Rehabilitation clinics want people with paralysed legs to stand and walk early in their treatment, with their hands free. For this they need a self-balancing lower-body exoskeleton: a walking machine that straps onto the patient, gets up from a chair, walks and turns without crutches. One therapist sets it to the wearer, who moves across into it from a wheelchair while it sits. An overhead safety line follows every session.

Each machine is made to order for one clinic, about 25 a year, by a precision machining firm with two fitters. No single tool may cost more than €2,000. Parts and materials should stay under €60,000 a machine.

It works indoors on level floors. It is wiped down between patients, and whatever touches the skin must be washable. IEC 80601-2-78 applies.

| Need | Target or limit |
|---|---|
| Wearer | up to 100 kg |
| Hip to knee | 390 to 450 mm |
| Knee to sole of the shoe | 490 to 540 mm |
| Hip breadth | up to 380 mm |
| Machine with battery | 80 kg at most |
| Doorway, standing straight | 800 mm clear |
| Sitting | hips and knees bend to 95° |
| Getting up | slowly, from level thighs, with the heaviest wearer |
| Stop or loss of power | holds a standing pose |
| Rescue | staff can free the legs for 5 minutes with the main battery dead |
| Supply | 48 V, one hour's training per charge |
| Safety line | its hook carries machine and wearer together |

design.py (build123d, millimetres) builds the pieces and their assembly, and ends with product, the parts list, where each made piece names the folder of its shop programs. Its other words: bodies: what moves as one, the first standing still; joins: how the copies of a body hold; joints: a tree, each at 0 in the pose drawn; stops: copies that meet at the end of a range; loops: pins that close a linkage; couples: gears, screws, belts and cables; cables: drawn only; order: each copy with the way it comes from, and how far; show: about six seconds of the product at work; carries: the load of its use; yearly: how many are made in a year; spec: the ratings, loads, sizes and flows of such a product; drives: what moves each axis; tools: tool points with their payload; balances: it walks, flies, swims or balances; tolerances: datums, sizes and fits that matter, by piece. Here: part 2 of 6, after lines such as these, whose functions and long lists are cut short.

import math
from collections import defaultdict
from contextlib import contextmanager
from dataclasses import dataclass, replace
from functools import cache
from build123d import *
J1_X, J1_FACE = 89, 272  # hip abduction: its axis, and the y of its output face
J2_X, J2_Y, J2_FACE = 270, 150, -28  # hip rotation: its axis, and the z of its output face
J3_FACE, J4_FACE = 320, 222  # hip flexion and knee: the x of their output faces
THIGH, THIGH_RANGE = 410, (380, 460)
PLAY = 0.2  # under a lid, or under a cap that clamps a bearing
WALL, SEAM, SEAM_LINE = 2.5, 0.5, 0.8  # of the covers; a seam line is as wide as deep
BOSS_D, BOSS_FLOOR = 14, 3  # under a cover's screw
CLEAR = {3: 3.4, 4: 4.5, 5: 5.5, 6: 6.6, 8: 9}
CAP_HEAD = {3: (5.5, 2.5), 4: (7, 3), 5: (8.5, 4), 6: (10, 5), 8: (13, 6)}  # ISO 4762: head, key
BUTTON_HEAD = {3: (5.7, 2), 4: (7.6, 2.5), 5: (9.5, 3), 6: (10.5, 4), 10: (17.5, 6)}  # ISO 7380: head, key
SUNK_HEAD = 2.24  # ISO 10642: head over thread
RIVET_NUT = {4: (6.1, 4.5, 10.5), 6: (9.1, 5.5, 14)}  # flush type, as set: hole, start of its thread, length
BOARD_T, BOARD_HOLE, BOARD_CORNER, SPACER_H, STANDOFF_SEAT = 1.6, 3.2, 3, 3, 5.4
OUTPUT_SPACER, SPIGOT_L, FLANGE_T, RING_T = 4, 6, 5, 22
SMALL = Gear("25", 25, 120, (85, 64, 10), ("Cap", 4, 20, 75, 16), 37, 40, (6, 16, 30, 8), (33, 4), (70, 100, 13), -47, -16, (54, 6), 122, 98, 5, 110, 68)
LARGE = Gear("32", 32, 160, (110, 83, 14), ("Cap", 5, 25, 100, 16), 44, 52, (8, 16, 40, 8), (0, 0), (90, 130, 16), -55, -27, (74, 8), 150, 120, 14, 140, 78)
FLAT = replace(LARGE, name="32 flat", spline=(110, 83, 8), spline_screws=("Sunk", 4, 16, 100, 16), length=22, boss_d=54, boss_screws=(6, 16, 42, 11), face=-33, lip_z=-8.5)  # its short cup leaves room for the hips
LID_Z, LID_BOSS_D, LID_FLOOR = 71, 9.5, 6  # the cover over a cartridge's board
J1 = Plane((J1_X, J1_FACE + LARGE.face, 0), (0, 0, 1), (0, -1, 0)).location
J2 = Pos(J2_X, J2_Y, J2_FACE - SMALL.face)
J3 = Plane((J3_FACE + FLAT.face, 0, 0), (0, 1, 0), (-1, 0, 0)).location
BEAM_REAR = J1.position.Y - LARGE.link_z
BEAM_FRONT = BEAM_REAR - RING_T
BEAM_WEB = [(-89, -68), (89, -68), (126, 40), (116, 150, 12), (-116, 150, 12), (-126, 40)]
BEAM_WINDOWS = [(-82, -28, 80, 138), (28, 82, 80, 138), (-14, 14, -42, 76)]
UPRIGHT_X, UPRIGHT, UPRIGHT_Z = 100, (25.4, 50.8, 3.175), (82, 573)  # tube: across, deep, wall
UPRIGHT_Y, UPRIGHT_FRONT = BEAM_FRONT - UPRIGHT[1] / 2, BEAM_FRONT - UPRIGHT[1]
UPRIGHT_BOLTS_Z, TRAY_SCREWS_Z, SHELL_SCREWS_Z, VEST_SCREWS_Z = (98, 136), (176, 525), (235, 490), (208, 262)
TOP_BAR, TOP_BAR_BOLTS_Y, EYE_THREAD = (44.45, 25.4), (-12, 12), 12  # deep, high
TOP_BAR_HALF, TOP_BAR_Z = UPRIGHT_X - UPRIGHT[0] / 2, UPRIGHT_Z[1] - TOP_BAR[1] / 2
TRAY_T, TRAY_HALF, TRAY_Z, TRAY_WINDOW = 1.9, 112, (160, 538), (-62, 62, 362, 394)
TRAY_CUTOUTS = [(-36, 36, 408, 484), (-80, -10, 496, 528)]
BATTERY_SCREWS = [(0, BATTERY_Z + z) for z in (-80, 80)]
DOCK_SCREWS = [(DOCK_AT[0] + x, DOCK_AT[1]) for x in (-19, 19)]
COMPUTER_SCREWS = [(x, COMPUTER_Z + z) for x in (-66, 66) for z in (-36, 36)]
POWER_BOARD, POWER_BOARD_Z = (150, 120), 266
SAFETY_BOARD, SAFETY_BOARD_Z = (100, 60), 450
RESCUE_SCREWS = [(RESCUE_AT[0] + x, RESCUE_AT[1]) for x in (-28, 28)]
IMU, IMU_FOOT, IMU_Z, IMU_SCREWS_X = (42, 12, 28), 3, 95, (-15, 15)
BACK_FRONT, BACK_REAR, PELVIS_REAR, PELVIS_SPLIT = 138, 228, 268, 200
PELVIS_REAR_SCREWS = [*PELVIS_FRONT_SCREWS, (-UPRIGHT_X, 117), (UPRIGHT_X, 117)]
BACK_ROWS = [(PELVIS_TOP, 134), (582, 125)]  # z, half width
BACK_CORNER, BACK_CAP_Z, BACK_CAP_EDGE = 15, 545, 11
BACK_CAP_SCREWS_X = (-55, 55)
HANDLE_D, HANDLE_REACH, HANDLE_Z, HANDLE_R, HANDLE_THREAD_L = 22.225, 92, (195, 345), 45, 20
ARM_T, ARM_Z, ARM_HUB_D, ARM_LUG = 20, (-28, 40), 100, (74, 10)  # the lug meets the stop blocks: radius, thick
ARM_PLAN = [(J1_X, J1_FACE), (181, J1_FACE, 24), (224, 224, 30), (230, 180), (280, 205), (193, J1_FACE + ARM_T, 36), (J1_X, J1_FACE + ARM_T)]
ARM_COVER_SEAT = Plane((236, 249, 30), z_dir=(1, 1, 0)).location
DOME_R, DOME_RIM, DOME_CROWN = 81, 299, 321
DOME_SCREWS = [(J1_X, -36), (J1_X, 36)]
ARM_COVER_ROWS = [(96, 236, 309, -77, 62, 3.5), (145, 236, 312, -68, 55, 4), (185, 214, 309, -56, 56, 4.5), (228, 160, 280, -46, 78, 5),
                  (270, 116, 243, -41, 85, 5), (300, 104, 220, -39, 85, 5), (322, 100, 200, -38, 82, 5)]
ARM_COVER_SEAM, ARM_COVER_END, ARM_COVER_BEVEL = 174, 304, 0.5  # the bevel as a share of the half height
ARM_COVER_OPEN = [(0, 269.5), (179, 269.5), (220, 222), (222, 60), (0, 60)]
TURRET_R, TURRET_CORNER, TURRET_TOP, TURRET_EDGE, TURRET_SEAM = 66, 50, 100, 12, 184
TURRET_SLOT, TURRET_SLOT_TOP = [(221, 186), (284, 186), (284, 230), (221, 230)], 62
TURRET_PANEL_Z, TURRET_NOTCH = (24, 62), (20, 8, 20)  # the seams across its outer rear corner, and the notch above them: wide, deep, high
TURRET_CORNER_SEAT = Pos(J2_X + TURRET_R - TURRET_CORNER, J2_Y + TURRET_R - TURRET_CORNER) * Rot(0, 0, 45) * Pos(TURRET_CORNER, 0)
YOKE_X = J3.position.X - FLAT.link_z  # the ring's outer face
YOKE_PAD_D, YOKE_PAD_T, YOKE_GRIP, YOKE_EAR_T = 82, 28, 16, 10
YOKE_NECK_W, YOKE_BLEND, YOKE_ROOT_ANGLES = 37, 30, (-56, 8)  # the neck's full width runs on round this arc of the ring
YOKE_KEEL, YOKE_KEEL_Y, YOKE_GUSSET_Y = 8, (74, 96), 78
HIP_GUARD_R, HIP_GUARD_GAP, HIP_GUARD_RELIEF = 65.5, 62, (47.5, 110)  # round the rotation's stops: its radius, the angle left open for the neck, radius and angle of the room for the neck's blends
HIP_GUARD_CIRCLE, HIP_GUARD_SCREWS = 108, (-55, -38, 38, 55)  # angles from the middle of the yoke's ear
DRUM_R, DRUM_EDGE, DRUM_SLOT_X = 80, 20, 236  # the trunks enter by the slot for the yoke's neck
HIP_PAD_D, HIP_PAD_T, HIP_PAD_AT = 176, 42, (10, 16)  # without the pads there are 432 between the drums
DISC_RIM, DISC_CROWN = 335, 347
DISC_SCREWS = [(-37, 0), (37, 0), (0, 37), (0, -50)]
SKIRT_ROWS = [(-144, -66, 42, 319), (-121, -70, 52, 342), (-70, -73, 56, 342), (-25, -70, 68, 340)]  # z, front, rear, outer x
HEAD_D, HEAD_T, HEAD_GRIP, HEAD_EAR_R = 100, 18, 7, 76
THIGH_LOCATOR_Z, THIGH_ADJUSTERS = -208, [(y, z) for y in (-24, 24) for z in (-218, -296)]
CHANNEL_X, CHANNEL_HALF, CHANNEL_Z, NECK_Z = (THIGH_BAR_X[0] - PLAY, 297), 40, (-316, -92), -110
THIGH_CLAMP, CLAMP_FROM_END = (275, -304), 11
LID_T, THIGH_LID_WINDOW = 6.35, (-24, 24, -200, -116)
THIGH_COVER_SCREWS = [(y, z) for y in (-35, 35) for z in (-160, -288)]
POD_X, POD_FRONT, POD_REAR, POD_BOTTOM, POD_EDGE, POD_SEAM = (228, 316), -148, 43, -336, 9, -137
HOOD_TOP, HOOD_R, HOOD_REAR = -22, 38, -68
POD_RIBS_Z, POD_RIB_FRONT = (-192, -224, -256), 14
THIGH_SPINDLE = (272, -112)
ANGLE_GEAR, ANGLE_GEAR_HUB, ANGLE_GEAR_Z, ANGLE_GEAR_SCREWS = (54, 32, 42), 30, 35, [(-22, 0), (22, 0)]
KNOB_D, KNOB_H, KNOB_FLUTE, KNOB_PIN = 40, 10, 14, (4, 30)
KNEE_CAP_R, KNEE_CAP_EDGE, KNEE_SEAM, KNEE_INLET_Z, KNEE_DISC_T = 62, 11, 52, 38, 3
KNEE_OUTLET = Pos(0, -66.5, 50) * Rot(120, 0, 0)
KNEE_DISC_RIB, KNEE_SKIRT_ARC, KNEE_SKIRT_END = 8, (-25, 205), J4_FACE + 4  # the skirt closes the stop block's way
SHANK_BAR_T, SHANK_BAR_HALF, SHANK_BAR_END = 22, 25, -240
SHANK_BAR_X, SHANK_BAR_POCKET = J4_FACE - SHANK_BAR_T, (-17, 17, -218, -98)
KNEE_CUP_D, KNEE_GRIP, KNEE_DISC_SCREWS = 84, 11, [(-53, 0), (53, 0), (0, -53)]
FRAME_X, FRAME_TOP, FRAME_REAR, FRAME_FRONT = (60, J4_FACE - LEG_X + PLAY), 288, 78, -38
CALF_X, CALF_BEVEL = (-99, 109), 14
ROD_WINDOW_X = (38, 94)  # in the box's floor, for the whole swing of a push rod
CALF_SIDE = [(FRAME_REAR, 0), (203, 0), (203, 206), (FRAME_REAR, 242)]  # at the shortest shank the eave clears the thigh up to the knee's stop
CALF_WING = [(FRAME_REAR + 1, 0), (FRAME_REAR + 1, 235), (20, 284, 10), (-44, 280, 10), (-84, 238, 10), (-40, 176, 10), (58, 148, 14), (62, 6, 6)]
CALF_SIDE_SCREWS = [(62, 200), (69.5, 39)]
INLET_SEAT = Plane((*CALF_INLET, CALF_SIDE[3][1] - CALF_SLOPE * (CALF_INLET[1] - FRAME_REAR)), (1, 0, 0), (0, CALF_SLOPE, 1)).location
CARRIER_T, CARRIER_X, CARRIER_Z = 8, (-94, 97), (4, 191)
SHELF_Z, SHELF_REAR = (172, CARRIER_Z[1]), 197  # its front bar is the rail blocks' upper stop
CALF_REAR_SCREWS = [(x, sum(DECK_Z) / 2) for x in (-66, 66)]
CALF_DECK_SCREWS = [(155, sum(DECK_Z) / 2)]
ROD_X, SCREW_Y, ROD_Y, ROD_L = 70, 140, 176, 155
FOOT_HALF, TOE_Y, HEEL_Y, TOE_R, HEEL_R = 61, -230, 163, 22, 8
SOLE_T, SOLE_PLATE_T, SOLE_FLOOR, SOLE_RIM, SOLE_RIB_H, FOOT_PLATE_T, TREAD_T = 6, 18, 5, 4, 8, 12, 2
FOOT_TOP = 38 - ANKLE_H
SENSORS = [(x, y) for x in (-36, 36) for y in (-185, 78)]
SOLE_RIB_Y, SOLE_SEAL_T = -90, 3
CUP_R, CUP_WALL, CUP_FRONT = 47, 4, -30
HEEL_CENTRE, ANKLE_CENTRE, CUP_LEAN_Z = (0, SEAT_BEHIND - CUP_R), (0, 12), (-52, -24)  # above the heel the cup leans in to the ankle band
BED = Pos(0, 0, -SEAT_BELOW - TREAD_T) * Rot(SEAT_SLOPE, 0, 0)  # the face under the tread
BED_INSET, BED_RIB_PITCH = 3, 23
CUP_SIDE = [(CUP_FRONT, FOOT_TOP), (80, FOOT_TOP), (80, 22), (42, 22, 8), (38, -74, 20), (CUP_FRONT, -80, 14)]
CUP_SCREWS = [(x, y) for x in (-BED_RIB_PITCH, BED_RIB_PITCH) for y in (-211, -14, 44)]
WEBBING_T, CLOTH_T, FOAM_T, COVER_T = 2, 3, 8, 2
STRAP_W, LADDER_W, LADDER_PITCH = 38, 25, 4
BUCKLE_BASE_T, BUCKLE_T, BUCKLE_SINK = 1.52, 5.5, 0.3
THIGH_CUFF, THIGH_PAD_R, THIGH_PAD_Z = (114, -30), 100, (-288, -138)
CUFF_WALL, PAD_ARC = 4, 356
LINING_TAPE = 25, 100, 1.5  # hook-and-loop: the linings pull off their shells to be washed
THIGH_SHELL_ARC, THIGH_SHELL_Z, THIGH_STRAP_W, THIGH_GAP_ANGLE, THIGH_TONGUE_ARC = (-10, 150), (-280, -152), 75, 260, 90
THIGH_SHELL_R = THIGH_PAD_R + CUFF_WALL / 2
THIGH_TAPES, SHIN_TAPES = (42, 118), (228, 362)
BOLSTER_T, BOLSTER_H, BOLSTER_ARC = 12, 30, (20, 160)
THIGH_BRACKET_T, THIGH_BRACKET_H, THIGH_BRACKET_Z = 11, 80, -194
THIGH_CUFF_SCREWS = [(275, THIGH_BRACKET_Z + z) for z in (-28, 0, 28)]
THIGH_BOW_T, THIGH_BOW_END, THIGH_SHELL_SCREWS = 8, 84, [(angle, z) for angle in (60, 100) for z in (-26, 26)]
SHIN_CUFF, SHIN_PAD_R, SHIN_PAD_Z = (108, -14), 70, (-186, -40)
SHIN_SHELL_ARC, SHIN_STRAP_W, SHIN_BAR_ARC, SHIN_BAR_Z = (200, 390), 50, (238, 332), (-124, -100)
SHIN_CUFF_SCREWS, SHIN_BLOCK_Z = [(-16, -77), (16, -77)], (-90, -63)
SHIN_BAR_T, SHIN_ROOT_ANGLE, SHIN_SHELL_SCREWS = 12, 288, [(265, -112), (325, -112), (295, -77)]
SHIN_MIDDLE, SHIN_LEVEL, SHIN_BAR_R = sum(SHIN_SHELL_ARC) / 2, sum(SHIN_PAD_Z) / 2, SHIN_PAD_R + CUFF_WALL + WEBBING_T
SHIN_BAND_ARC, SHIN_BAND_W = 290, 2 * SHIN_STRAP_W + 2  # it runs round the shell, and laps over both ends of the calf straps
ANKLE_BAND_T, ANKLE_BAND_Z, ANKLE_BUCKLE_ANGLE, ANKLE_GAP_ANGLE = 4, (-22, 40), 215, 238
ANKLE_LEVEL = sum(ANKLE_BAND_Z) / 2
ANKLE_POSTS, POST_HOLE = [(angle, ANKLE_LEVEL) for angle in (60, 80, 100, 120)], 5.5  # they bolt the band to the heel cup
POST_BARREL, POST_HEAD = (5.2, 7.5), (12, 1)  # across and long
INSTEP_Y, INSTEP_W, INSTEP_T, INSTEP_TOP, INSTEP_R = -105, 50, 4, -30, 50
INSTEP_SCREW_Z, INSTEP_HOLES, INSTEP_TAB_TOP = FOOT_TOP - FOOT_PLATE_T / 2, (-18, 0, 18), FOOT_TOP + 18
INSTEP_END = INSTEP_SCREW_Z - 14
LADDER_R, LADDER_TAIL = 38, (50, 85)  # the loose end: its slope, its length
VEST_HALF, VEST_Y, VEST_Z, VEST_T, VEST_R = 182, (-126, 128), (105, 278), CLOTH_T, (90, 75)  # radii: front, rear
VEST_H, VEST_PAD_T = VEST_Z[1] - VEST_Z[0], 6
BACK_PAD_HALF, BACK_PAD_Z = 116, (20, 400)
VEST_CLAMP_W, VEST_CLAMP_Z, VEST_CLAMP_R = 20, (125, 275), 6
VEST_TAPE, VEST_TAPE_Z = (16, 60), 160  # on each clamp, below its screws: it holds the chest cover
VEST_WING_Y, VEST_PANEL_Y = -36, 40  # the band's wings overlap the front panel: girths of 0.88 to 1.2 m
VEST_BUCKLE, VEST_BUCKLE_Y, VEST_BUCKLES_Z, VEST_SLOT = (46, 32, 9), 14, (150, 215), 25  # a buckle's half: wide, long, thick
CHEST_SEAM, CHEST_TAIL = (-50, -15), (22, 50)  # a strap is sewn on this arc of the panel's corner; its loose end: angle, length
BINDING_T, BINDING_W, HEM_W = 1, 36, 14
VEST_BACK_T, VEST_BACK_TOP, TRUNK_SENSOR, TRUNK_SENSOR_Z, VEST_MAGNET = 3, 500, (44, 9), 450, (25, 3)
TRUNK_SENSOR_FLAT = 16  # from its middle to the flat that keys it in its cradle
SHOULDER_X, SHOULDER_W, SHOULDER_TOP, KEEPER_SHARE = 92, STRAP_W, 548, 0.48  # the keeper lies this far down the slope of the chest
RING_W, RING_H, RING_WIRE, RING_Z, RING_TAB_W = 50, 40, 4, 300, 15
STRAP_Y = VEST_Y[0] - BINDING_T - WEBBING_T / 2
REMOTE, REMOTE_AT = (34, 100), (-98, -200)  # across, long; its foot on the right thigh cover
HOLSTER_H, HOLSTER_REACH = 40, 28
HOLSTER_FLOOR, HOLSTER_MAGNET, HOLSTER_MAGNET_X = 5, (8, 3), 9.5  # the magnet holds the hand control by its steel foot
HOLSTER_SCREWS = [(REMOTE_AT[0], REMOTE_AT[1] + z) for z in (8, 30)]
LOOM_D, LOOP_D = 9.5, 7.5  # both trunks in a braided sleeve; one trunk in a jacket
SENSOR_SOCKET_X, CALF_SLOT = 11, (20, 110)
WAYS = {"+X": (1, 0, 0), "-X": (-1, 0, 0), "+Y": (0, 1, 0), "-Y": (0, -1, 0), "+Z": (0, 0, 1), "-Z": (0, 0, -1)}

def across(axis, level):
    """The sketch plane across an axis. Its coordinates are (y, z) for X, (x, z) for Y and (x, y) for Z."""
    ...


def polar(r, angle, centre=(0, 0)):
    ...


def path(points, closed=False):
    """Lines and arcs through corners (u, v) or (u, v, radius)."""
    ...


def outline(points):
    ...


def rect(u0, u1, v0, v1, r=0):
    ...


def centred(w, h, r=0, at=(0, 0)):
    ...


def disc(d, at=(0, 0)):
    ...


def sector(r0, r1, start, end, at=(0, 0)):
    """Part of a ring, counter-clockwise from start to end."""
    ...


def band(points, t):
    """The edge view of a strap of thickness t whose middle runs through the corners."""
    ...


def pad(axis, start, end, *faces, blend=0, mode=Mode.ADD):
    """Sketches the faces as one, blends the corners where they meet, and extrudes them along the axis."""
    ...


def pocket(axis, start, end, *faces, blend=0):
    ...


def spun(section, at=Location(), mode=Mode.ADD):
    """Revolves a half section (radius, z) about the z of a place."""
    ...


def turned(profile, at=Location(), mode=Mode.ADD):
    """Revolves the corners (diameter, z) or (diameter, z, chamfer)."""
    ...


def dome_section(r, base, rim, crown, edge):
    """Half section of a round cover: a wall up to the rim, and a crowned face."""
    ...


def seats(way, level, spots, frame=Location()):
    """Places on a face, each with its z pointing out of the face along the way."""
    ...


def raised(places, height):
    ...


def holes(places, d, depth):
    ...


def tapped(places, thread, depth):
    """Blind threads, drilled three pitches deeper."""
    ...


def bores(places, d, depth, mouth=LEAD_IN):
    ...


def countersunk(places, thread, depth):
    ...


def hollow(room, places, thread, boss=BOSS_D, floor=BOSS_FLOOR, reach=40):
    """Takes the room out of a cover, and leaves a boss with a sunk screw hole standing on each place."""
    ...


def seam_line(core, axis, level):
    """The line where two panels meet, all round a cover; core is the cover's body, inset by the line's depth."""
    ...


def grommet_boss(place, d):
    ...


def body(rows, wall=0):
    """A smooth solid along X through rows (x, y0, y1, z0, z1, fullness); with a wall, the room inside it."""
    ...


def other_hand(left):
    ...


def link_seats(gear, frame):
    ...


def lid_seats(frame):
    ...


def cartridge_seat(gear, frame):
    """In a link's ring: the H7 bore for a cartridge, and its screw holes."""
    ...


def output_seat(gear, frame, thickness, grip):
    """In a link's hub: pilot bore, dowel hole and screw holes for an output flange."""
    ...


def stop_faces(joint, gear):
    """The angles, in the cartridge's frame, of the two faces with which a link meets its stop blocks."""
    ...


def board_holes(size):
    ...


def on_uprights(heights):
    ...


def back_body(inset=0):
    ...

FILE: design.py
def make_back_cap():
    with BuildPart() as piece:
        add(back_body())
        hollow(back_body(WALL), seats("+Z", UPRIGHT_Z[1], [(x, UPRIGHT_Y) for x in BACK_CAP_SCREWS_X]), 4)
        split(bisect_by=across("Z", BACK_CAP_Z + SEAM))
        holes(seats("+Z", BACK_ROWS[-1][0], [(0, UPRIGHT_Y)]), 42, WALL)
    return piece.part


def turret_plan(grow=0):
    r, squarer = TURRET_R + grow, TURRET_CORNER + grow
    return outline([(J2_X - r, J2_Y - r, r), (J2_X + r, J2_Y - r, r), (J2_X + r, J2_Y + r, squarer), (J2_X - r, J2_Y + r, r)])


@cache
def arm_cover_body(inset=0):
    with BuildPart() as skin:
        spun(dome_section(DOME_R - inset, BEAM_REAR + inset, DOME_RIM - inset, DOME_CROWN - inset, 9 - inset), Plane((J1_X, 0, 0), (-1, 0, 0), (0, 1, 0)).location)
        add(body(ARM_COVER_ROWS, inset))
    return skin.part


@cache
def make_left_arm_cover():
    """The dome over the abduction drive, and the housing that wraps from it round to the side of the hip."""
    with BuildPart() as piece:
        add(arm_cover_body())
        seam_line(arm_cover_body(SEAM_LINE), "X", ARM_COVER_SEAM)
        hollow(arm_cover_body(WALL), [*seats("+Y", J1_FACE + ARM_T, DOME_SCREWS), ARM_COVER_SEAT], 4)
        pocket("Z", -TURRET_TOP, TURRET_TOP, outline(ARM_COVER_OPEN), turret_plan(SEAM), rect(J1_X, DISC_CROWN, 0, J2_Y + 10), rect(ARM_COVER_END, DISC_CROWN, 0, J1_FACE))
    return piece.part


def make_right_arm_cover():
    return other_hand(make_left_arm_cover())


def turret_body(inset=0):
    with BuildPart() as skin:
        pad("Z", J2_FACE + 2, TURRET_TOP - inset, turret_plan(-inset))
        fillet(skin.faces().sort_by(Axis.Z)[-1].edges(), TURRET_EDGE - inset)
    return skin.part


@cache
def make_left_turret_cover():
    """Over the upright drive that turns the leg."""
    wide, deep, high = TURRET_NOTCH
    panel = rect(ARM_COVER_END, DISC_CROWN, J2_Y, J1_FACE) - turret_plan(-SEAM_LINE)
    with BuildPart() as room:
        add(turret_body(WALL))
        pocket("Z", TURRET_TOP - high - WALL, TURRET_TOP, TURRET_CORNER_SEAT * centred(2 * (deep + WALL), wide + 2 * WALL))
    with BuildPart() as piece:
        add(turret_body())
        seam_line(turret_body(SEAM_LINE), "Y", TURRET_SEAM)
        for z in TURRET_PANEL_Z:
            pocket("Z", z, z + SEAM_LINE, panel)
        pocket("Z", TURRET_TOP - high, TURRET_TOP, TURRET_CORNER_SEAT * centred(2 * deep, wide, 3))
        hollow(room.part, lid_seats(J2), 3, LID_BOSS_D, LID_FLOOR)
        pocket("Z", J2_FACE, TURRET_SLOT_TOP, outline(TURRET_SLOT))
    return piece.part


def make_right_turret_cover():
    return other_hand(make_left_turret_cover())


def cup_body(r, start, edge, inset=0):
    with BuildPart() as skin:
        spun(outline([(0, start), (r - inset, start), (r - inset, LID_Z - inset, edge - inset), (0, LID_Z - inset)]))
    return skin.part


@cache
def make_left_hip_drum():
    """Round the flexion drive; it slides on from the wearer's side, past the yoke's neck."""
    sizes, keel = (DRUM_R, FLAT.face + 1, DRUM_EDGE), J2_FACE - YOKE_PAD_T - YOKE_KEEL
    with BuildPart() as piece:
        add(J3 * cup_body(*sizes))
        hollow(J3 * cup_body(*sizes, WALL), lid_seats(J3), 3, LID_BOSS_D, LID_FLOOR)
        pocket("X", YOKE_X - YOKE_NECK_W - SEAM, J3_FACE, rect(36, DRUM_R + 1, keel - SEAM, 10))
        pocket("X", DRUM_SLOT_X, YOKE_X - YOKE_NECK_W, rect(30, DRUM_R + 1, keel - 4, keel + 10))
    return piece.part


def make_right_hip_drum():
    return other_hand(make_left_hip_drum())


def hip_disc_body(inset=0):
    back = POD_X[1] - 20
    with BuildPart() as skin:
        spun(dome_section(DRUM_R - inset, back, DISC_RIM - inset, DISC_CROWN - inset, 6 - inset), Plane((0, 0, 0), (0, 0, 1), (1, 0, 0)).location)
        loft([across("Z", z + inset * (k == 0)) * outline([(back - 1, front + inset), (x - inset, front + inset, 8 - inset), (x - inset, rear - inset, 8 - inset), (back - 1, rear - inset)])
              for k, (z, front, rear, x) in enumerate(SKIRT_ROWS)], ruled=True)
    return skin.part


@cache
def make_left_hip_disc():
    """The crowned disc on the outside of the hip, with the skirt that runs down into the thigh cover."""
    with BuildPart() as piece:
        add(hip_disc_body())
        hollow(hip_disc_body(WALL), seats("+X", J3_FACE + HEAD_T, DISC_SCREWS), 4)
        split(bisect_by=across("X", POD_X[1] + SEAM))
        pocket("X", POD_X[1], J3_FACE + SEAM, disc(2 * DRUM_R + 3))
    return piece.part


def make_right_hip_disc():
    return other_hand(make_left_hip_disc())


def pod_body(inset=0):
    inner, outer, low, high = POD_X[0] + inset, POD_X[1] - inset, POD_BOTTOM + inset, HOOD_TOP - inset
    with BuildPart() as skin:
        pad("Y", POD_FRONT + inset, POD_REAR, outline([(inner, low, 10 - inset), (outer, low, 10 - inset), (outer, high, HOOD_R - inset), (inner, high, HOOD_R - inset)]))
        fillet(skin.faces().sort_by(Axis.Y)[0].edges(), POD_EDGE - inset)
    return skin.part


@cache
def make_left_thigh_cover():
    """Outer wall and arched nose of the thigh: it hides the length adjuster and the trunk cable's slack."""
    with BuildPart() as piece:
        add(pod_body())
        seam_line(pod_body(SEAM_LINE), "Y", POD_SEAM)
        hollow(pod_body(WALL), seats("+X", CHANNEL_X[1], THIGH_COVER_SCREWS), 4)
        pad("X", CHANNEL_X[1] + 2, POD_X[1] - WALL, *(rect(POD_RIB_FRONT, POD_REAR, z - 1, z + 1) for z in POD_RIBS_Z))
        pocket("Z", POD_BOTTOM, CHANNEL_Z[1], rect(POD_X[0] - 1, CHANNEL_X[1], -CHANNEL_HALF - 1, POD_REAR + 1))
        pocket("X", POD_X[0] - 1, POD_X[1] + 1, disc(2 * KNEE_CAP_R + 5, (0, -THIGH_RANGE[0])), disc(2 * DRUM_R + 6), rect(HOOD_REAR, POD_REAR + 1, CHANNEL_Z[1], 0))
        bores(seats("-Y", POD_FRONT, [(THIGH_SPINDLE[0], CHANNEL_Z[1] + ANGLE_GEAR_Z)]), KNOB_D + 4, WALL, 1.2)
        pocket("X", CHANNEL_X[1], POD_X[1] + 1, rect(-64, POD_REAR + 9, NECK_Z - 14, CHANNEL_Z[1] + 9, 8))
    return piece.part


def make_right_thigh_cover():
    with BuildPart() as piece:
        add(other_hand(make_left_thigh_cover()))
        pad("X", -POD_X[1], 4 * WALL - POD_X[1], *(disc(9, spot) for spot in HOLSTER_SCREWS))
        holes(seats("-X", -POD_X[1], HOLSTER_SCREWS), 3.2, 4 * WALL)
    return piece.part


def make_knee_cap():
    sizes = KNEE_CAP_R, SMALL.link_z + RING_T + SEAM, KNEE_CAP_EDGE
    with BuildPart() as piece:
        add(cup_body(*sizes))
        seam_line(cup_body(*sizes, SEAM_LINE), "Z", KNEE_SEAM)
        hollow(cup_body(*sizes, 2.2), lid_seats(Location()), 3, LID_BOSS_D, LID_FLOOR)
        holes(seats("+Y", KNEE_CAP_R, [(0, KNEE_INLET_Z)]), 16, 6)
        grommet_boss(KNEE_OUTLET, LOOP_D)
    return piece.part


def make_knee_disc():
    r = SMALL.outside / 2 + SEAM + PLAY
    with BuildPart() as piece:
        pad("X", SHANK_BAR_X - KNEE_DISC_T, SHANK_BAR_X, disc(SMALL.outside - 1), sector(r / 2, r + WALL, *KNEE_SKIRT_ARC))
        fillet(piece.faces().sort_by(Axis.X)[0].edges().filter_by(GeomType.CIRCLE), 2)
        pad("X", SHANK_BAR_X, KNEE_SKIRT_END, sector(r, r + WALL, *KNEE_SKIRT_ARC))
        pad("X", SHANK_BAR_X, SHANK_BAR_X + KNEE_DISC_RIB, disc(KNEE_CUP_D - 2 * SEAM) - disc(KNEE_CUP_D - 2 * SEAM - 2 * WALL))
        countersunk(seats("-X", SHANK_BAR_X - KNEE_DISC_T, KNEE_DISC_SCREWS), 3, KNEE_DISC_T)
    return piece.part


def calf_body(inset=0):
    (front, floor), (rear, _), (_, eave), (_, ridge) = CALF_SIDE
    with BuildPart() as skin:
        pad("X", CALF_X[0] + inset, CALF_X[1] - inset, outline([(front, floor + inset), (rear - inset, floor + inset), (rear - inset, eave - inset), (front, ridge - inset)]))
        sides = [e for e in skin.edges() if e.center().Y > front + 1 and e.center().Z > floor + WALL + 1]
        chamfer(sides, CALF_BEVEL - 0.6 * inset)
    return skin.part


@cache
def make_left_calf_cover():
    """The box over both ankle drives, with the wing that reaches forward over the shank frame."""
    places = seats("+X", FRAME_X[1], CALF_SIDE_SCREWS) + seats("+X", -CARRIER_X[0], CALF_DECK_SCREWS) + seats("+Y", SHELF_REAR, CALF_REAR_SCREWS)
    with BuildPart() as piece:
        add(calf_body())
        pad("X", CALF_X[1] - WALL, CALF_X[1], outline(CALF_WING))
        pad("X", FRAME_X[1], CALF_X[1], *(disc(BOSS_D, spot) for spot in CALF_SIDE_SCREWS))
        hollow(calf_body(WALL), places, 4)
        pocket("Z", -1, WALL + 1, *(rect(*(side * x for x in ROD_WINDOW_X), FRAME_REAR - 12, ROD_Y + 21, 10) for side in (-1, 1)),
               rect(-CALF_SLOT[0], CALF_SLOT[0], FRAME_REAR - 12, CALF_SLOT[1], 6))
        grommet_boss(INLET_SEAT, LOOP_D)
    return piece.part


def make_right_calf_cover():
    return other_hand(make_left_calf_cover())


# ================================================================ cuffs, straps and vest
THIGH_LINING = polar(CUFF_WALL / 2, THIGH_GAP_ANGLE, THIGH_CUFF)  # off centre: the strap runs round the shell behind, and on the lining in front


def shell_seats(centre, r, spots):
    """Places inside a cuff, given as (angle, z), each facing the limb."""
    return [Plane((*polar(r, angle, centre), z), z_dir=(*polar(-1, angle), 0)).location for angle, z in spots]


def thigh_shell_seats():
    return shell_seats(THIGH_CUFF, THIGH_SHELL_R - CUFF_WALL + PLAY, [(angle, THIGH_BRACKET_Z + z) for angle, z in THIGH_SHELL_SCREWS])


def shin_shell_seats():
    return shell_seats(SHIN_CUFF, SHIN_PAD_R + PLAY, SHIN_SHELL_SCREWS)


def shell_screw_holes(places):
    countersunk(places, 5, CUFF_WALL + 1)
    holes(raised(places, 1), SUNK_HEAD * 5, 1)


def tape_plan(r, angle=0, centre=(0, 0), play=0):
    half = math.degrees((LINING_TAPE[0] / 2 + play) / r)
    return sector(r - play, r + LINING_TAPE[2], angle - half, angle + half, centre)


def tape_recesses(centre, r, angles, level):
    half = LINING_TAPE[1] / 2 + SEAM
    pocket("Z", level - half, level + half, *(tape_plan(r, angle, centre, SEAM) for angle in angles))


def make_lining_tape(r):
    with BuildPart() as piece:
        pad("Z", -LINING_TAPE[1] / 2, LINING_TAPE[1] / 2, tape_plan(r))
    return piece.part


def make_thigh_bracket():
    """The seated wearer's weight goes through it into the thigh member. Turned over, it serves the other leg."""
    r, ends = THIGH_SHELL_R + WEBBING_T, (-THIGH_BRACKET_H / 2, THIGH_BRACKET_H / 2)
    face = CHANNEL_HALF + THIGH_BRACKET_T
    with BuildPart() as piece:
        pad("Z", *ends, disc(2 * (r + THIGH_BOW_T), THIGH_CUFF), rect(THIGH_CUFF[0], CHANNEL_X[1], -face, face), blend=25)
        pocket("Z", *ends, disc(2 * r, THIGH_CUFF))
        pad("Z", *ends, rect(THIGH_BOW_END, CHANNEL_X[1], CHANNEL_HALF, 2 * r), mode=Mode.INTERSECT)
        holes(seats("+Y", face, THIGH_CUFF_SCREWS, Pos(0, 0, -THIGH_BRACKET_Z)), CLEAR[6], THIGH_BRACKET_T)
        holes(seats("+Y", face, [(THIGH_CLAMP[0], side * (THIGH_LOCATOR_Z - THIGH_BRACKET_Z)) for side in (-1, 1)]), CLEAR[4], THIGH_BRACKET_T)  # for the gib's key
        holes(shell_seats(THIGH_CUFF, r - 1, THIGH_SHELL_SCREWS), 5, 2 * THIGH_BOW_T)
    return piece.part


@cache
def make_left_shin_bar():
    """Takes the push of the wearer's knee. It steps up to its foot on the slider, to clear the shank frame at the shortest length."""
    r = SHIN_BAR_R
    with BuildPart() as piece:
        pad("Z", *SHIN_BAR_Z, sector(r, r + SHIN_BAR_T, *SHIN_BAR_ARC, SHIN_CUFF))
        pad("Z", SHIN_BAR_Z[1], SHIN_BLOCK_Z[1], sector(r, r + SHIN_BAR_T, SHIN_ROOT_ANGLE, SHIN_BAR_ARC[1], SHIN_CUFF))
        foot = [SHIN_CUFF, polar(r + SHIN_BAR_T, SHIN_BAR_ARC[1], SHIN_CUFF), (SHANK_BAR_X, -SHANK_BAR_HALF), (SHANK_BAR_X, SHANK_BAR_HALF), (SHIN_CUFF[0], SHANK_BAR_HALF)]
        pad("Z", *SHIN_BLOCK_Z, outline(foot) - disc(2 * r, SHIN_CUFF))
        holes(seats("+X", SHANK_BAR_X, SHIN_CUFF_SCREWS), 6, 2 * SHIN_BAR_T + 1)
        holes(shell_seats(SHIN_CUFF, r - 1, SHIN_SHELL_SCREWS), 5, SHIN_BAR_T + 2)
    return piece.part


def make_right_shin_bar():
    return other_hand(make_left_shin_bar())


@cache
def make_left_thigh_shell():
    """Cups the back of the thigh, and clamps the thigh strap in its bracket."""
    with BuildPart() as piece:
        pad("Z", *THIGH_SHELL_Z, sector(THIGH_PAD_R - CUFF_WALL, THIGH_SHELL_R, *THIGH_SHELL_ARC, THIGH_CUFF))
        pocket("Z", *THIGH_SHELL_Z, disc(2 * THIGH_PAD_R, THIGH_LINING))
        tape_recesses(THIGH_LINING, THIGH_PAD_R, THIGH_TAPES, sum(THIGH_PAD_Z) / 2)
        shell_screw_holes(thigh_shell_seats())
    return piece.part


def make_right_thigh_shell():
    return other_hand(make_left_thigh_shell())


@cache
def make_left_shin_shell():
    """Holds the shin from the front, just below the knee; the shin bar lies across it, with the shin band clamped between them."""
    with BuildPart() as piece:
        pad("Z", SHIN_PAD_Z[0] + 12, SHIN_PAD_Z[1] - 12, sector(SHIN_PAD_R, SHIN_PAD_R + CUFF_WALL, *SHIN_SHELL_ARC, SHIN_CUFF))
        fillet([e for e in piece.edges() if abs(e.length - CUFF_WALL) < 1e-3], 12)
        tape_recesses(SHIN_CUFF, SHIN_PAD_R, SHIN_TAPES, SHIN_LEVEL)
        shell_screw_holes(shin_shell_seats())
    return piece.part


def make_right_shin_shell():
    return other_hand(make_left_shin_shell())


def cup_plan(r, centre):
    return outline([(-r, CUP_FRONT), (r, CUP_FRONT), (r, centre[1] + r, r), (-r, centre[1] + r, r)])

def bed_plan(inset=0):
    half, toe, r, y = FOOT_HALF - BED_INSET - inset, TOE_Y + BED_INSET + inset, CUP_R + CUP_WALL / 2 - inset, HEEL_CENTRE[1]
    side = [(half, toe, TOE_R - BED_INSET - inset), (half, CUP_FRONT - 45, 30), (r, CUP_FRONT - 10, 30), (r, y + r, r)]
    return outline(side + [(-u, v, radius) for u, v, radius in side[::-1]])


def ankle_post_seats(r):
    return shell_seats(ANKLE_CENTRE, r, ANKLE_POSTS)


def make_heel_cup():
    """The heel's wall, and the ribbed wedge that lifts the shoe to the ankle's axis."""
    rows = (FOOT_TOP, HEEL_CENTRE), (CUP_LEAN_Z[0], HEEL_CENTRE), (CUP_LEAN_Z[1], ANKLE_CENTRE), (ANKLE_BAND_Z[1], ANKLE_CENTRE)
    with BuildPart() as bed:
        pad("Z", FOOT_TOP, 0, bed_plan())
        split(bisect_by=Plane(BED), keep=Keep.BOTTOM)
    with BuildPart() as bays:
        pad("Z", FOOT_TOP, 0, bed_plan(WALL))
        split(bisect_by=Plane(BED).offset(-WALL), keep=Keep.BOTTOM)
        pocket("Z", FOOT_TOP, 0, *(centred(WALL, -2 * TOE_Y, at=(k * BED_RIB_PITCH, 0)) for k in (-1, 0, 1)))
    with BuildPart() as piece:
        for r, mode in ((CUP_R + CUP_WALL, Mode.ADD), (CUP_R, Mode.SUBTRACT)):
            loft([across("Z", z) * cup_plan(r, centre) for z, centre in rows], ruled=True, mode=mode)
        pad("X", -FOOT_HALF, FOOT_HALF, outline(CUP_SIDE), mode=Mode.INTERSECT)
        add(bed.part)
        hollow(bays.part, seats("+Z", FOOT_TOP, CUP_SCREWS), 4)
        holes(ankle_post_seats(CUP_R - 1), POST_HOLE, CUP_WALL + 2)
    return piece.part


def make_remote_holster():
    """A cup on the right thigh cover for the hand control; its cable leaves through the slotted floor."""
    d = REMOTE[0] + 0.6
    with BuildPart() as piece:
        pad("Z", -HOLSTER_FLOOR, HOLSTER_H, disc(d + 2 * WALL), rect(0, HOLSTER_REACH, -9, 9))
        pocket("Z", 0, HOLSTER_H, disc(d))
        pocket("Z", -HOLSTER_FLOOR, HOLSTER_H, rect(-d, 3.5, -4, 4, 3))
        holes([Pos(HOLSTER_MAGNET_X, 0)], HOLSTER_MAGNET[0] + PLAY, HOLSTER_MAGNET[1])
        for size, end in ((CLEAR[4], HOLSTER_REACH), (7.8, HOLSTER_REACH - BOSS_FLOOR)):
            pocket("X", 0, end, *(disc(size, (0, z - REMOTE_AT[1])) for _, z in HOLSTER_SCREWS))
    return piece.part


# Rolled pads and straps: outer radius, thickness, arc, width, and holes as (diameter, angle, height) from the middle
ROLLED = {
    "thigh_cuff": (THIGH_PAD_R, CLOTH_T, PAD_ARC, THIGH_PAD_Z[1] - THIGH_PAD_Z[0]),
    "thigh_pad": (THIGH_PAD_R - CLOTH_T, FOAM_T, PAD_ARC, THIGH_PAD_Z[1] - THIGH_PAD_Z[0]),
    "thigh_strap": (THIGH_SHELL_R + WEBBING_T, WEBBING_T, PAD_ARC, THIGH_STRAP_W, [(CLEAR[5], angle - THIGH_GAP_ANGLE + 180, z) for angle, z in THIGH_SHELL_SCREWS]),
    "thigh_tongue": (THIGH_SHELL_R + 2 * WEBBING_T, WEBBING_T, THIGH_TONGUE_ARC, THIGH_STRAP_W),
    "thigh_bolster": (THIGH_PAD_R + BOLSTER_T, BOLSTER_T, BOLSTER_ARC[1] - BOLSTER_ARC[0], BOLSTER_H),
    "shin_cuff": (SHIN_PAD_R, CLOTH_T, PAD_ARC, SHIN_PAD_Z[1] - SHIN_PAD_Z[0]),
    "shin_pad": (SHIN_PAD_R - CLOTH_T, FOAM_T, PAD_ARC, SHIN_PAD_Z[1] - SHIN_PAD_Z[0]),
    "shin_band": (SHIN_BAR_R, WEBBING_T, SHIN_BAND_ARC, SHIN_BAND_W, [(CLEAR[5], angle - SHIN_MIDDLE, z - SHIN_LEVEL) for angle, z in SHIN_SHELL_SCREWS]),
    "calf_strap": (SHIN_PAD_R + CUFF_WALL, CUFF_WALL, 350 - SHIN_SHELL_ARC[1] + SHIN_SHELL_ARC[0], SHIN_STRAP_W),
    "ankle_cover": (CUP_R - ANKLE_BAND_T, COVER_T, PAD_ARC, ANKLE_BAND_Z[1] - ANKLE_BAND_Z[0]),
    "ankle_band": (CUP_R, ANKLE_BAND_T, PAD_ARC, ANKLE_BAND_Z[1] - ANKLE_BAND_Z[0], [(POST_HOLE, angle - ANKLE_GAP_ANGLE + 180, z - ANKLE_LEVEL) for angle, z in ANKLE_POSTS]),
}


def rolled(r, t, arc, width, punched=()):
    with BuildPart() as piece:
        pad("Z", -width / 2, width / 2, sector(r - t, r, -arc / 2, arc / 2))
        for d, *spot in punched:
            holes(shell_seats((0, 0), r - t - 1, [spot]), d, t + 2)
    return piece.part


def make_thigh_cuff():
    return rolled(*ROLLED["thigh_cuff"])


def make_thigh_pad():
    return rolled(*ROLLED["thigh_pad"])


def make_thigh_strap():
    return rolled(*ROLLED["thigh_strap"])


def make_thigh_bolster():
    return rolled(*ROLLED["thigh_bolster"])


def make_shin_cuff():
    return rolled(*ROLLED["shin_cuff"])


def make_shin_pad():
    return rolled(*ROLLED["shin_pad"])


def make_shin_band():
    return rolled(*ROLLED["shin_band"])


def make_calf_strap():
    return rolled(*ROLLED["calf_strap"])


def make_ankle_band():
    return rolled(*ROLLED["ankle_band"])


def make_ankle_cover():
    """Pulls off to be washed. Its hook-and-loop backing is left out behind the heads of the binding posts."""
    r, turn, (head, t) = CUP_R - ANKLE_BAND_T, ANKLE_GAP_ANGLE - 180, POST_HEAD
    with BuildPart() as piece:
        add(rolled(*ROLLED["ankle_cover"]))
        pocket("Z", -head / 2 - 1, head / 2 + 1, sector(r - t - 2 * PLAY, r + 1, ANKLE_POSTS[0][0] - turn - 10, ANKLE_POSTS[-1][0] - turn + 10))
    return piece.part


def instep_path():
    x, top, r = FOOT_HALF + INSTEP_T / 2, INSTEP_TOP - INSTEP_T / 2, INSTEP_R - INSTEP_T / 2
    return [(x, INSTEP_END), (x, top, r), (-x, top, r), (-x, INSTEP_TAB_TOP + 1)]


def ladder_path():
    """Over the instep strap from its inner side, and off into the air on the outer side."""
    x, top, r = FOOT_HALF + INSTEP_T + BUCKLE_BASE_T + WEBBING_T / 2, INSTEP_TOP + WEBBING_T / 2, INSTEP_R + WEBBING_T / 2
    slope, length = LADDER_TAIL
    bend = (x - r + r * math.tan(math.radians(slope / 2)), top)
    return [polar(length, -slope, bend), (*bend, r), (-x, top, LADDER_R), (-x, INSTEP_END)]


def tongue_path(r, leaves, root, tail):
    """From its loose end through a buckle that sits on +y, and onto a cuff of radius r; leaves and root are angles from the buckle."""
    middle, level, sweep = r + WEBBING_T / 2, r - BUCKLE_SINK + BUCKLE_BASE_T + WEBBING_T / 2, math.radians(leaves)
    return [(tail, level), ((level * math.cos(sweep) - middle) / math.sin(sweep), level, 10),
            (*polar(middle / math.cos(math.radians(root - leaves) / 2), 90 + (root + leaves) / 2), middle), polar(3, 180 + root, polar(middle, 90 + root))]


def chest_path():
    x, rear, r = (size - VEST_T / 2 for size in (VEST_HALF, VEST_Y[1], VEST_R[1]))
    return [(x, VEST_WING_Y), (x, rear, r), (-x, rear, r), (-x, VEST_WING_Y)]


def panel_path(inset, end=VEST_PANEL_Y):
    x, front, r = VEST_HALF - VEST_T - inset, VEST_Y[0] + inset, VEST_R[0] - VEST_T - inset
    return [(-x, end), (-x, front, r), (x, front, r), (x, end)]


def binding_path():
    return panel_path(-BINDING_T / 2, VEST_WING_Y - 1)


def chest_strap_path():
    """From the panel's corner over the band's wing to a buckle, out through its slot, and forward again as the end to pull on."""
    under, slot, r = VEST_HALF + WEBBING_T / 2, VEST_BUCKLE_Y - VEST_SLOT, VEST_R[0] - VEST_T + WEBBING_T / 2
    (start, end), (angle, length), centre = CHEST_SEAM, CHEST_TAIL, (VEST_HALF - VEST_R[0], VEST_Y[0] + VEST_R[0] - VEST_T)
    x, y = polar(r / math.cos(math.radians(end - start) / 2), (start + end) / 2, centre)
    over = under + VEST_BUCKLE[2]
    bend = (over, VEST_WING_Y - 20)
    return [polar(3, start - 90, polar(r, start, centre)), (x, y, r), (under, y + (x - under) / math.tan(math.radians(end)), 20),
            (under, slot, 3), (over, slot, 3), (*bend, r), polar(length, 270 - angle, bend)]


def chest_pad_path():
    return panel_path(VEST_T + VEST_PAD_T / 2)


def chest_cover_path():
    """Over the clamps behind, and forward inside the chest panel's ends, so that no girth bares the band."""
    x, rear = VEST_HALF - 2 * VEST_T - VEST_PAD_T - COVER_T / 2, VEST_Y[1] - VEST_T - LID_T - LINING_TAPE[2] - COVER_T / 2
    return [(x, VEST_WING_Y), (x, rear, 60), (-x, rear, 60), (-x, VEST_WING_Y)]


def loop_round(bar, way, length):
    """The end of a strap that passes behind a ring's bar, and folds back in front of it to be sewn down."""
    r = (RING_WIRE + WEBBING_T) / 2
    front = STRAP_Y - 2 * r - 3
    return [(STRAP_Y, bar + way * r, r), (front, bar + way * r, r), (front, bar - way * length)]


def ring_tab_path():
    return [(STRAP_Y, VEST_Z[1] - 36), *loop_round(RING_Z - (RING_H - RING_WIRE) / 2, 1, 14)]


def shoulder_path():
    rear = VEST_Y[1] - VEST_T - VEST_BACK_T - WEBBING_T / 2
    return [(rear, VEST_BACK_TOP - 60), (rear, SHOULDER_TOP, 55), (-45, SHOULDER_TOP, 80), (STRAP_Y, 420, 150), *loop_round(RING_Z + (RING_H - RING_WIRE) / 2, -1, 18)]


def make_instep_strap():
    with BuildPart() as piece:
        pad("Z", -INSTEP_W / 2, INSTEP_W / 2, band(instep_path(), INSTEP_T))
        pocket("X", -2 * FOOT_HALF, 2 * FOOT_HALF, *(disc(CLEAR[4], (INSTEP_SCREW_Z, w)) for w in INSTEP_HOLES))
    return piece.part


def make_instep_tab():
    """Lies under the ladder strap on the inner side of the foot."""
    with BuildPart() as piece:
        pad("Z", 0, INSTEP_T, rect(-INSTEP_W / 2, INSTEP_W / 2, INSTEP_END, INSTEP_TAB_TOP))
        holes(seats("+Z", INSTEP_T, [(w, INSTEP_SCREW_Z) for w in INSTEP_HOLES]), CLEAR[4], INSTEP_T)
    return piece.part


def make_instep_clamp():
    """Squeezes the whole width of a strap against the foot plate."""
    with BuildPart() as piece:
        pad("Z", -BUCKLE_BASE_T / 2, BUCKLE_BASE_T / 2, centred(INSTEP_W, FOOT_PLATE_T, 2))
        holes(seats("+Z", BUCKLE_BASE_T / 2, [(w, 0) for w in INSTEP_HOLES]), CLEAR[4], BUCKLE_BASE_T)
    return piece.part


def webbing(corners, t, low, high):
    with BuildPart() as piece:
        pad("Z", low, high, band(corners, t))
    return piece.part


def make_thigh_tongue():
    return rolled(*ROLLED["thigh_tongue"])


def make_chest_strap():
    return webbing(chest_strap_path(), WEBBING_T, -STRAP_W / 2, STRAP_W / 2)


def make_chest_panel():
    return webbing(panel_path(VEST_T / 2), VEST_T, 0, VEST_H)


def make_chest_binding():
    return webbing(binding_path(), BINDING_T, 0, BINDING_W)


def make_chest_hem():
    return webbing(binding_path(), BINDING_T, 0, HEM_W)


def make_chest_band():
    with BuildPart() as piece:
        pad("Z", 0, VEST_H, band(chest_path(), VEST_T))
        pocket("Y", 0, VEST_Y[1], *(disc(CLEAR[6], (x, z - VEST_Z[0])) for x, z in on_uprights(VEST_SCREWS_Z)))
    return piece.part


def make_chest_pad():
    return webbing(chest_pad_path(), VEST_PAD_T, 0, VEST_H)


def make_chest_cover():
    return webbing(chest_cover_path(), COVER_T, 0, VEST_H)


def make_vest_tape():
    with BuildPart() as piece:
        pad("Z", 0, LINING_TAPE[2], centred(*VEST_TAPE))
    return piece.part


def make_shoulder_strap():
    return webbing(shoulder_path(), WEBBING_T, 0, SHOULDER_W)


def make_ring_tab():
    return webbing(ring_tab_path(), WEBBING_T, 0, RING_TAB_W)


def make_vest_back():
    waist, shoulder, low = UPRIGHT_X - VEST_CLAMP_W / 2 - 1, SHOULDER_X + SHOULDER_W / 2 + 4, VEST_Z[0] + 10
    with BuildPart() as piece:
        pad("Z", 0, VEST_BACK_T, outline([(-waist, low, 10), (waist, low, 10), (waist, VEST_Z[1] + 20, 60), (shoulder, VEST_BACK_TOP - 70, 60), (shoulder, VEST_BACK_TOP, 10),
                                          (-shoulder, VEST_BACK_TOP, 10), (-shoulder, VEST_BACK_TOP - 70, 60), (-waist, VEST_Z[1] + 20, 60)]))
    return piece.part


def make_sensor_cradle():
    """The trunk sensor slides in from above, and seats on its flat."""
    r, (magnet, floor) = TRUNK_SENSOR[0] / 2 + PLAY, VEST_MAGNET
    with BuildPart() as piece:
        pad("Z", 0, floor + TRUNK_SENSOR[1] - 2, rect(-r - WALL, r + WALL, -TRUNK_SENSOR_FLAT - WALL, TRUNK_SENSOR_FLAT, 4))
        pocket("Z", floor, floor + TRUNK_SENSOR[1], rect(-r, r, -TRUNK_SENSOR_FLAT, 2 * r, 2))
        pocket("Z", 0, floor, disc(magnet + 2 * PLAY))
    return piece.part


def make_back_pad():
    with BuildPart() as piece:
        pad("Z", 0, BACK_FRONT - VEST_Y[1], rect(-BACK_PAD_HALF, BACK_PAD_HALF, *BACK_PAD_Z, 30))
        pocket("Z", 0, BACK_FRONT - VEST_Y[1], *(disc(BOSS_D + 1, spot) for spot in on_uprights(VEST_SCREWS_Z)))
    return piece.part


def make_vest_clamp():
    with BuildPart() as piece:
        pad("Z", 0, LID_T, rect(-VEST_CLAMP_W / 2, VEST_CLAMP_W / 2, *VEST_CLAMP_Z, VEST_CLAMP_R))
        countersunk(seats("+Z", LID_T, [(0, z) for z in VEST_SCREWS_Z]), 6, LID_T)
    return piece.part


def make_hip_pad():
    with BuildPart() as piece:
        spun(outline([(0, 0), (HIP_PAD_D / 2, 0), (HIP_PAD_D / 2 - 2, HIP_PAD_T - 10, 18), (HIP_PAD_D / 4, HIP_PAD_T, 150), (0, HIP_PAD_T)]))
    return piece.part


def make_sole():
    with BuildPart() as piece:
        pad("Z", 0, SOLE_T, foot_plan())
        holes(seats("+Z", SOLE_T, SENSORS), BOSS_D + 1, SOLE_T)  # for the sensors' screws
    return piece.part


def make_sole_seal():
    """Soft foam, squeezed by a third between sole plate and foot plate: it keeps dirt from the sensors, and carries next to no load."""
    with BuildPart() as piece:
        pad("Z", 0, SOLE_SEAL_T, foot_plan())
        pocket("Z", 0, SOLE_SEAL_T, foot_plan(SOLE_RIM))
    return piece.part


def make_tread():
    with BuildPart() as piece:
        pad("Z", 0, TREAD_T, bed_plan(WALL))
        holes(seats("+Z", TREAD_T, CUP_SCREWS), BUTTON_HEAD[4][0] + 2.4, TREAD_T)  # for the heel cup's screws
    return piece.part


# ================================================================ pelvis and back frame
def make_pelvis_beam():
    with BuildPart() as piece:
        pad("Y", BEAM_FRONT, BEAM_REAR, disc(LARGE.outside, (-J1_X, 0)), disc(LARGE.outside, (J1_X, 0)), outline(BEAM_WEB), blend=12)
        for side in (-1, 1):
            cartridge_seat(LARGE, Pos((side - 1) * J1_X, 0, 0) * J1)
        pocket("Y", BEAM_FRONT, BEAM_REAR, *(rect(*window, 10) for window in BEAM_WINDOWS))
        holes(seats("+Y", BEAM_REAR, on_uprights(UPRIGHT_BOLTS_Z)), 8, RING_T)
        holes(seats("+Y", BEAM_REAR, PELVIS_REAR_SCREWS + [(x, IMU_Z) for x in IMU_SCREWS_X]), 5, RING_T)
    return piece.part


def rivet_nut_seats():
    rows = (4, "-Y", TRAY_SCREWS_Z + SHELL_SCREWS_Z), (4, "+Y", SHELL_SCREWS_Z), (6, "-Y", VEST_SCREWS_Z)
    return [(size, seats(way, WAYS[way][1] * UPRIGHT[1] / 2, [(0, z) for z in heights])) for size, way, heights in rows]


@cache
def make_left_upright():
    """Each M8 head passes through one wall, and bears on the inside of the other."""
    (w, deep, wall), head = UPRIGHT, CAP_HEAD[8][0] + 1
    with BuildPart() as piece:
        pad("Z", *UPRIGHT_Z, centred(w, deep))
        pocket("Z", *UPRIGHT_Z, centred(w - 2 * wall, deep - 2 * wall))
        bolts = [*seats("-Y", -deep / 2, [(0, z) for z in UPRIGHT_BOLTS_Z]), *seats("-X", -w / 2, [(0, z) for z in HANDLE_Z]),
                 *seats("+X", w / 2, [(y, TOP_BAR_Z) for y in TOP_BAR_BOLTS_Y])]
        holes(bolts, CLEAR[8], deep)
        holes(bolts, head, wall)
        for size, places in rivet_nut_seats():
            holes(places, RIVET_NUT[size][0], wall)
    return piece.part


def make_right_upright():
    return other_hand(make_left_upright())


def make_top_bar():
    """Joins the uprights and carries the tether eye."""
    with BuildPart() as piece:
        Box(2 * TOP_BAR_HALF, *TOP_BAR)
        for way, x in (("-X", -TOP_BAR_HALF), ("+X", TOP_BAR_HALF)):
            tapped(seats(way, x, [(y, 0) for y in TOP_BAR_BOLTS_Y]), 8, 20)
        holes(seats("+Z", TOP_BAR[1] / 2, [(0, 0)]), EYE_THREAD, TOP_BAR[1])  # DIN 580 M12
        tapped(seats("+Z", TOP_BAR[1] / 2, [(x, 0) for x in BACK_CAP_SCREWS_X]), 4, 9)
    return piece.part


def make_handle():
    span = HANDLE_Z[1] - HANDLE_Z[0]
    with BuildPart() as piece:
        with BuildSketch(Plane.YZ):
            Circle(HANDLE_D / 2)
        sweep(path=Wire(path([(0, 0), (HANDLE_REACH, 0, HANDLE_R), (HANDLE_REACH, span, HANDLE_R), (0, span)])))
        tapped(seats("-X", 0, [(0, 0), (span, 0)]), 8, HANDLE_THREAD_L)
    return piece.part


def make_tray():
    """Battery and computer hang on its back, the power and safety boards on its front."""
    boards = [(x, level + z) for size, level in ((POWER_BOARD, POWER_BOARD_Z), (SAFETY_BOARD, SAFETY_BOARD_Z)) for x, z in board_holes(size)]
    with BuildPart() as piece:
        pad("Z", 0, TRAY_T, rect(-TRAY_HALF, TRAY_HALF, *TRAY_Z, 6))
        pocket("Z", 0, TRAY_T, *(rect(*window, 8) for window in (TRAY_WINDOW, *TRAY_CUTOUTS)))
        holes(seats("+Z", TRAY_T, on_uprights(TRAY_SCREWS_Z + SHELL_SCREWS_Z) + DOCK_SCREWS + COMPUTER_SCREWS + RESCUE_SCREWS), CLEAR[4], TRAY_T)
        holes(seats("+Z", TRAY_T, BATTERY_SCREWS), RIVET_NUT[6][0], TRAY_T)
        holes(seats("+Z", TRAY_T, on_uprights(VEST_SCREWS_Z)), CLEAR[6], TRAY_T)
        holes(seats("+Z", TRAY_T, boards), STANDOFF_SEAT, TRAY_T)
    return piece.part


# ================================================================ hip links
HIP_GUARD = Pos(J2_X, J2_Y, J2_FACE - YOKE_EAR_T) * Rot(0, 0, sum(stop_faces("hip rotation", SMALL)) / 2)


def hip_guard_seats(level):
    return seats("-Z", level, [polar(HIP_GUARD_CIRCLE / 2, angle) for angle in HIP_GUARD_SCREWS])


def yoke_root_seat(places):
    """Of the flexion cartridge's screws, the long one that passes the root of the neck."""
    return min(places, key=lambda place: (place.position - Vector(J2_X, J2_Y, J2_FACE)).length)


def make_hip_guard():
    """A trough under the turret that turns with the yoke: both stop blocks run inside it, out of a finger's reach."""
    bore, rim, top, (relief, angle) = YOKE_PAD_D + 2 * SEAM, 2 * HIP_GUARD_R, YOKE_EAR_T - SEAM, HIP_GUARD_RELIEF
    with BuildPart() as piece:
        turned([(bore, 0), (bore, -top), (bore + 2 * WALL, -top), (bore + 2 * WALL, -WALL), (rim, -WALL, 1.5), (rim, top), (rim - 2 * WALL, top), (rim - 2 * WALL, 0)])
        pocket("Z", -top, top, sector(WALL, rim, -HIP_GUARD_GAP / 2, HIP_GUARD_GAP / 2), sector(WALL, relief, -angle / 2, angle / 2))
        holes(hip_guard_seats(-WALL), CLEAR[4], WALL)
    return piece.part


@cache
def make_left_hip_arm():
    """From the abduction drive's output round the corner of the pelvis to the ring of the rotation drive."""
    ring, lug = J2.position.Z + SMALL.link_z, [angle + 90 for angle in stop_faces("hip abduction", LARGE)]
    with BuildPart() as piece:
        pad("Z", *ARM_Z, outline(ARM_PLAN), disc(SMALL.outside, (J2_X, J2_Y)), blend=10)
        for start, end in ((ARM_Z[0], ring), (ring + RING_T, ARM_Z[1])):
            pocket("Z", start, end, disc(SMALL.outside + 6, (J2_X, J2_Y)))
        pad("Y", J1_FACE, J1_FACE + ARM_T, disc(ARM_HUB_D, (J1_X, 0)), rect(J1_X, J1_X + 70, *ARM_Z), blend=12)
        for root in (disc(ARM_HUB_D, (J1_X, 0)), rect(J1_X, J1_X + 80, *ARM_Z)):
            pad("Y", J1_FACE, J1_FACE + ARM_LUG[1], root, sector(ARM_HUB_D / 4, ARM_LUG[0], *lug, (J1_X, 0)), blend=12)
        cartridge_seat(SMALL, J2)
        output_seat(LARGE, J1, ARM_T, ARM_T)
        tapped([*seats("+Y", J1_FACE + ARM_T, DOME_SCREWS), ARM_COVER_SEAT], 4, 9)
    return piece.part


def make_right_hip_arm():
    return other_hand(make_left_hip_arm())


@cache
def make_left_hip_yoke():
    """Hangs under the rotation drive and holds the flexion drive in its ring."""
    under, inner, axis = J2_FACE - YOKE_PAD_T, YOKE_X - YOKE_NECK_W, (J2_X, J2_Y)
    side = [(0, under - YOKE_KEEL), (YOKE_KEEL_Y[0], under - YOKE_KEEL, YOKE_BLEND), (YOKE_KEEL_Y[1], under, YOKE_BLEND), (J2_Y, under), (J2_Y, J2_FACE),
            (YOKE_GUSSET_Y, J2_FACE, 10), (YOKE_GUSSET_Y, 5, YOKE_BLEND), polar(FLAT.pilot / 2, 35)]
    neck = rect(inner, YOKE_X, YOKE_GUSSET_Y, J2_Y)
    with BuildPart() as piece:
        pad("X", inner, YOKE_X, disc(FLAT.outside), outline(side), blend=10)
        pocket("X", inner, YOKE_X - RING_T, disc(FLAT.pilot + 2), sector(FLAT.pilot / 4, FLAT.outside, YOKE_ROOT_ANGLES[1], 360 + YOKE_ROOT_ANGLES[0]))
        pad("Z", under, J2_FACE, disc(YOKE_PAD_D, axis), neck, blend=YOKE_BLEND)
        pad("Z", J2_FACE - YOKE_EAR_T, J2_FACE, disc(YOKE_PAD_D, axis), neck, sector(YOKE_PAD_D / 4, SMALL.outside / 2, *stop_faces("hip rotation", SMALL), axis), blend=6)
        cartridge_seat(FLAT, J3)
        holes(raised([yoke_root_seat(link_seats(FLAT, J3))], YOKE_NECK_W - RING_T), CLEAR[5], YOKE_NECK_W)
        holes([HIP_GUARD * place for place in hip_guard_seats(0)], 4, YOKE_EAR_T)
        output_seat(SMALL, J2, YOKE_PAD_T, YOKE_GRIP)
    return piece.part


def make_right_hip_yoke():
    return other_hand(make_left_hip_yoke())
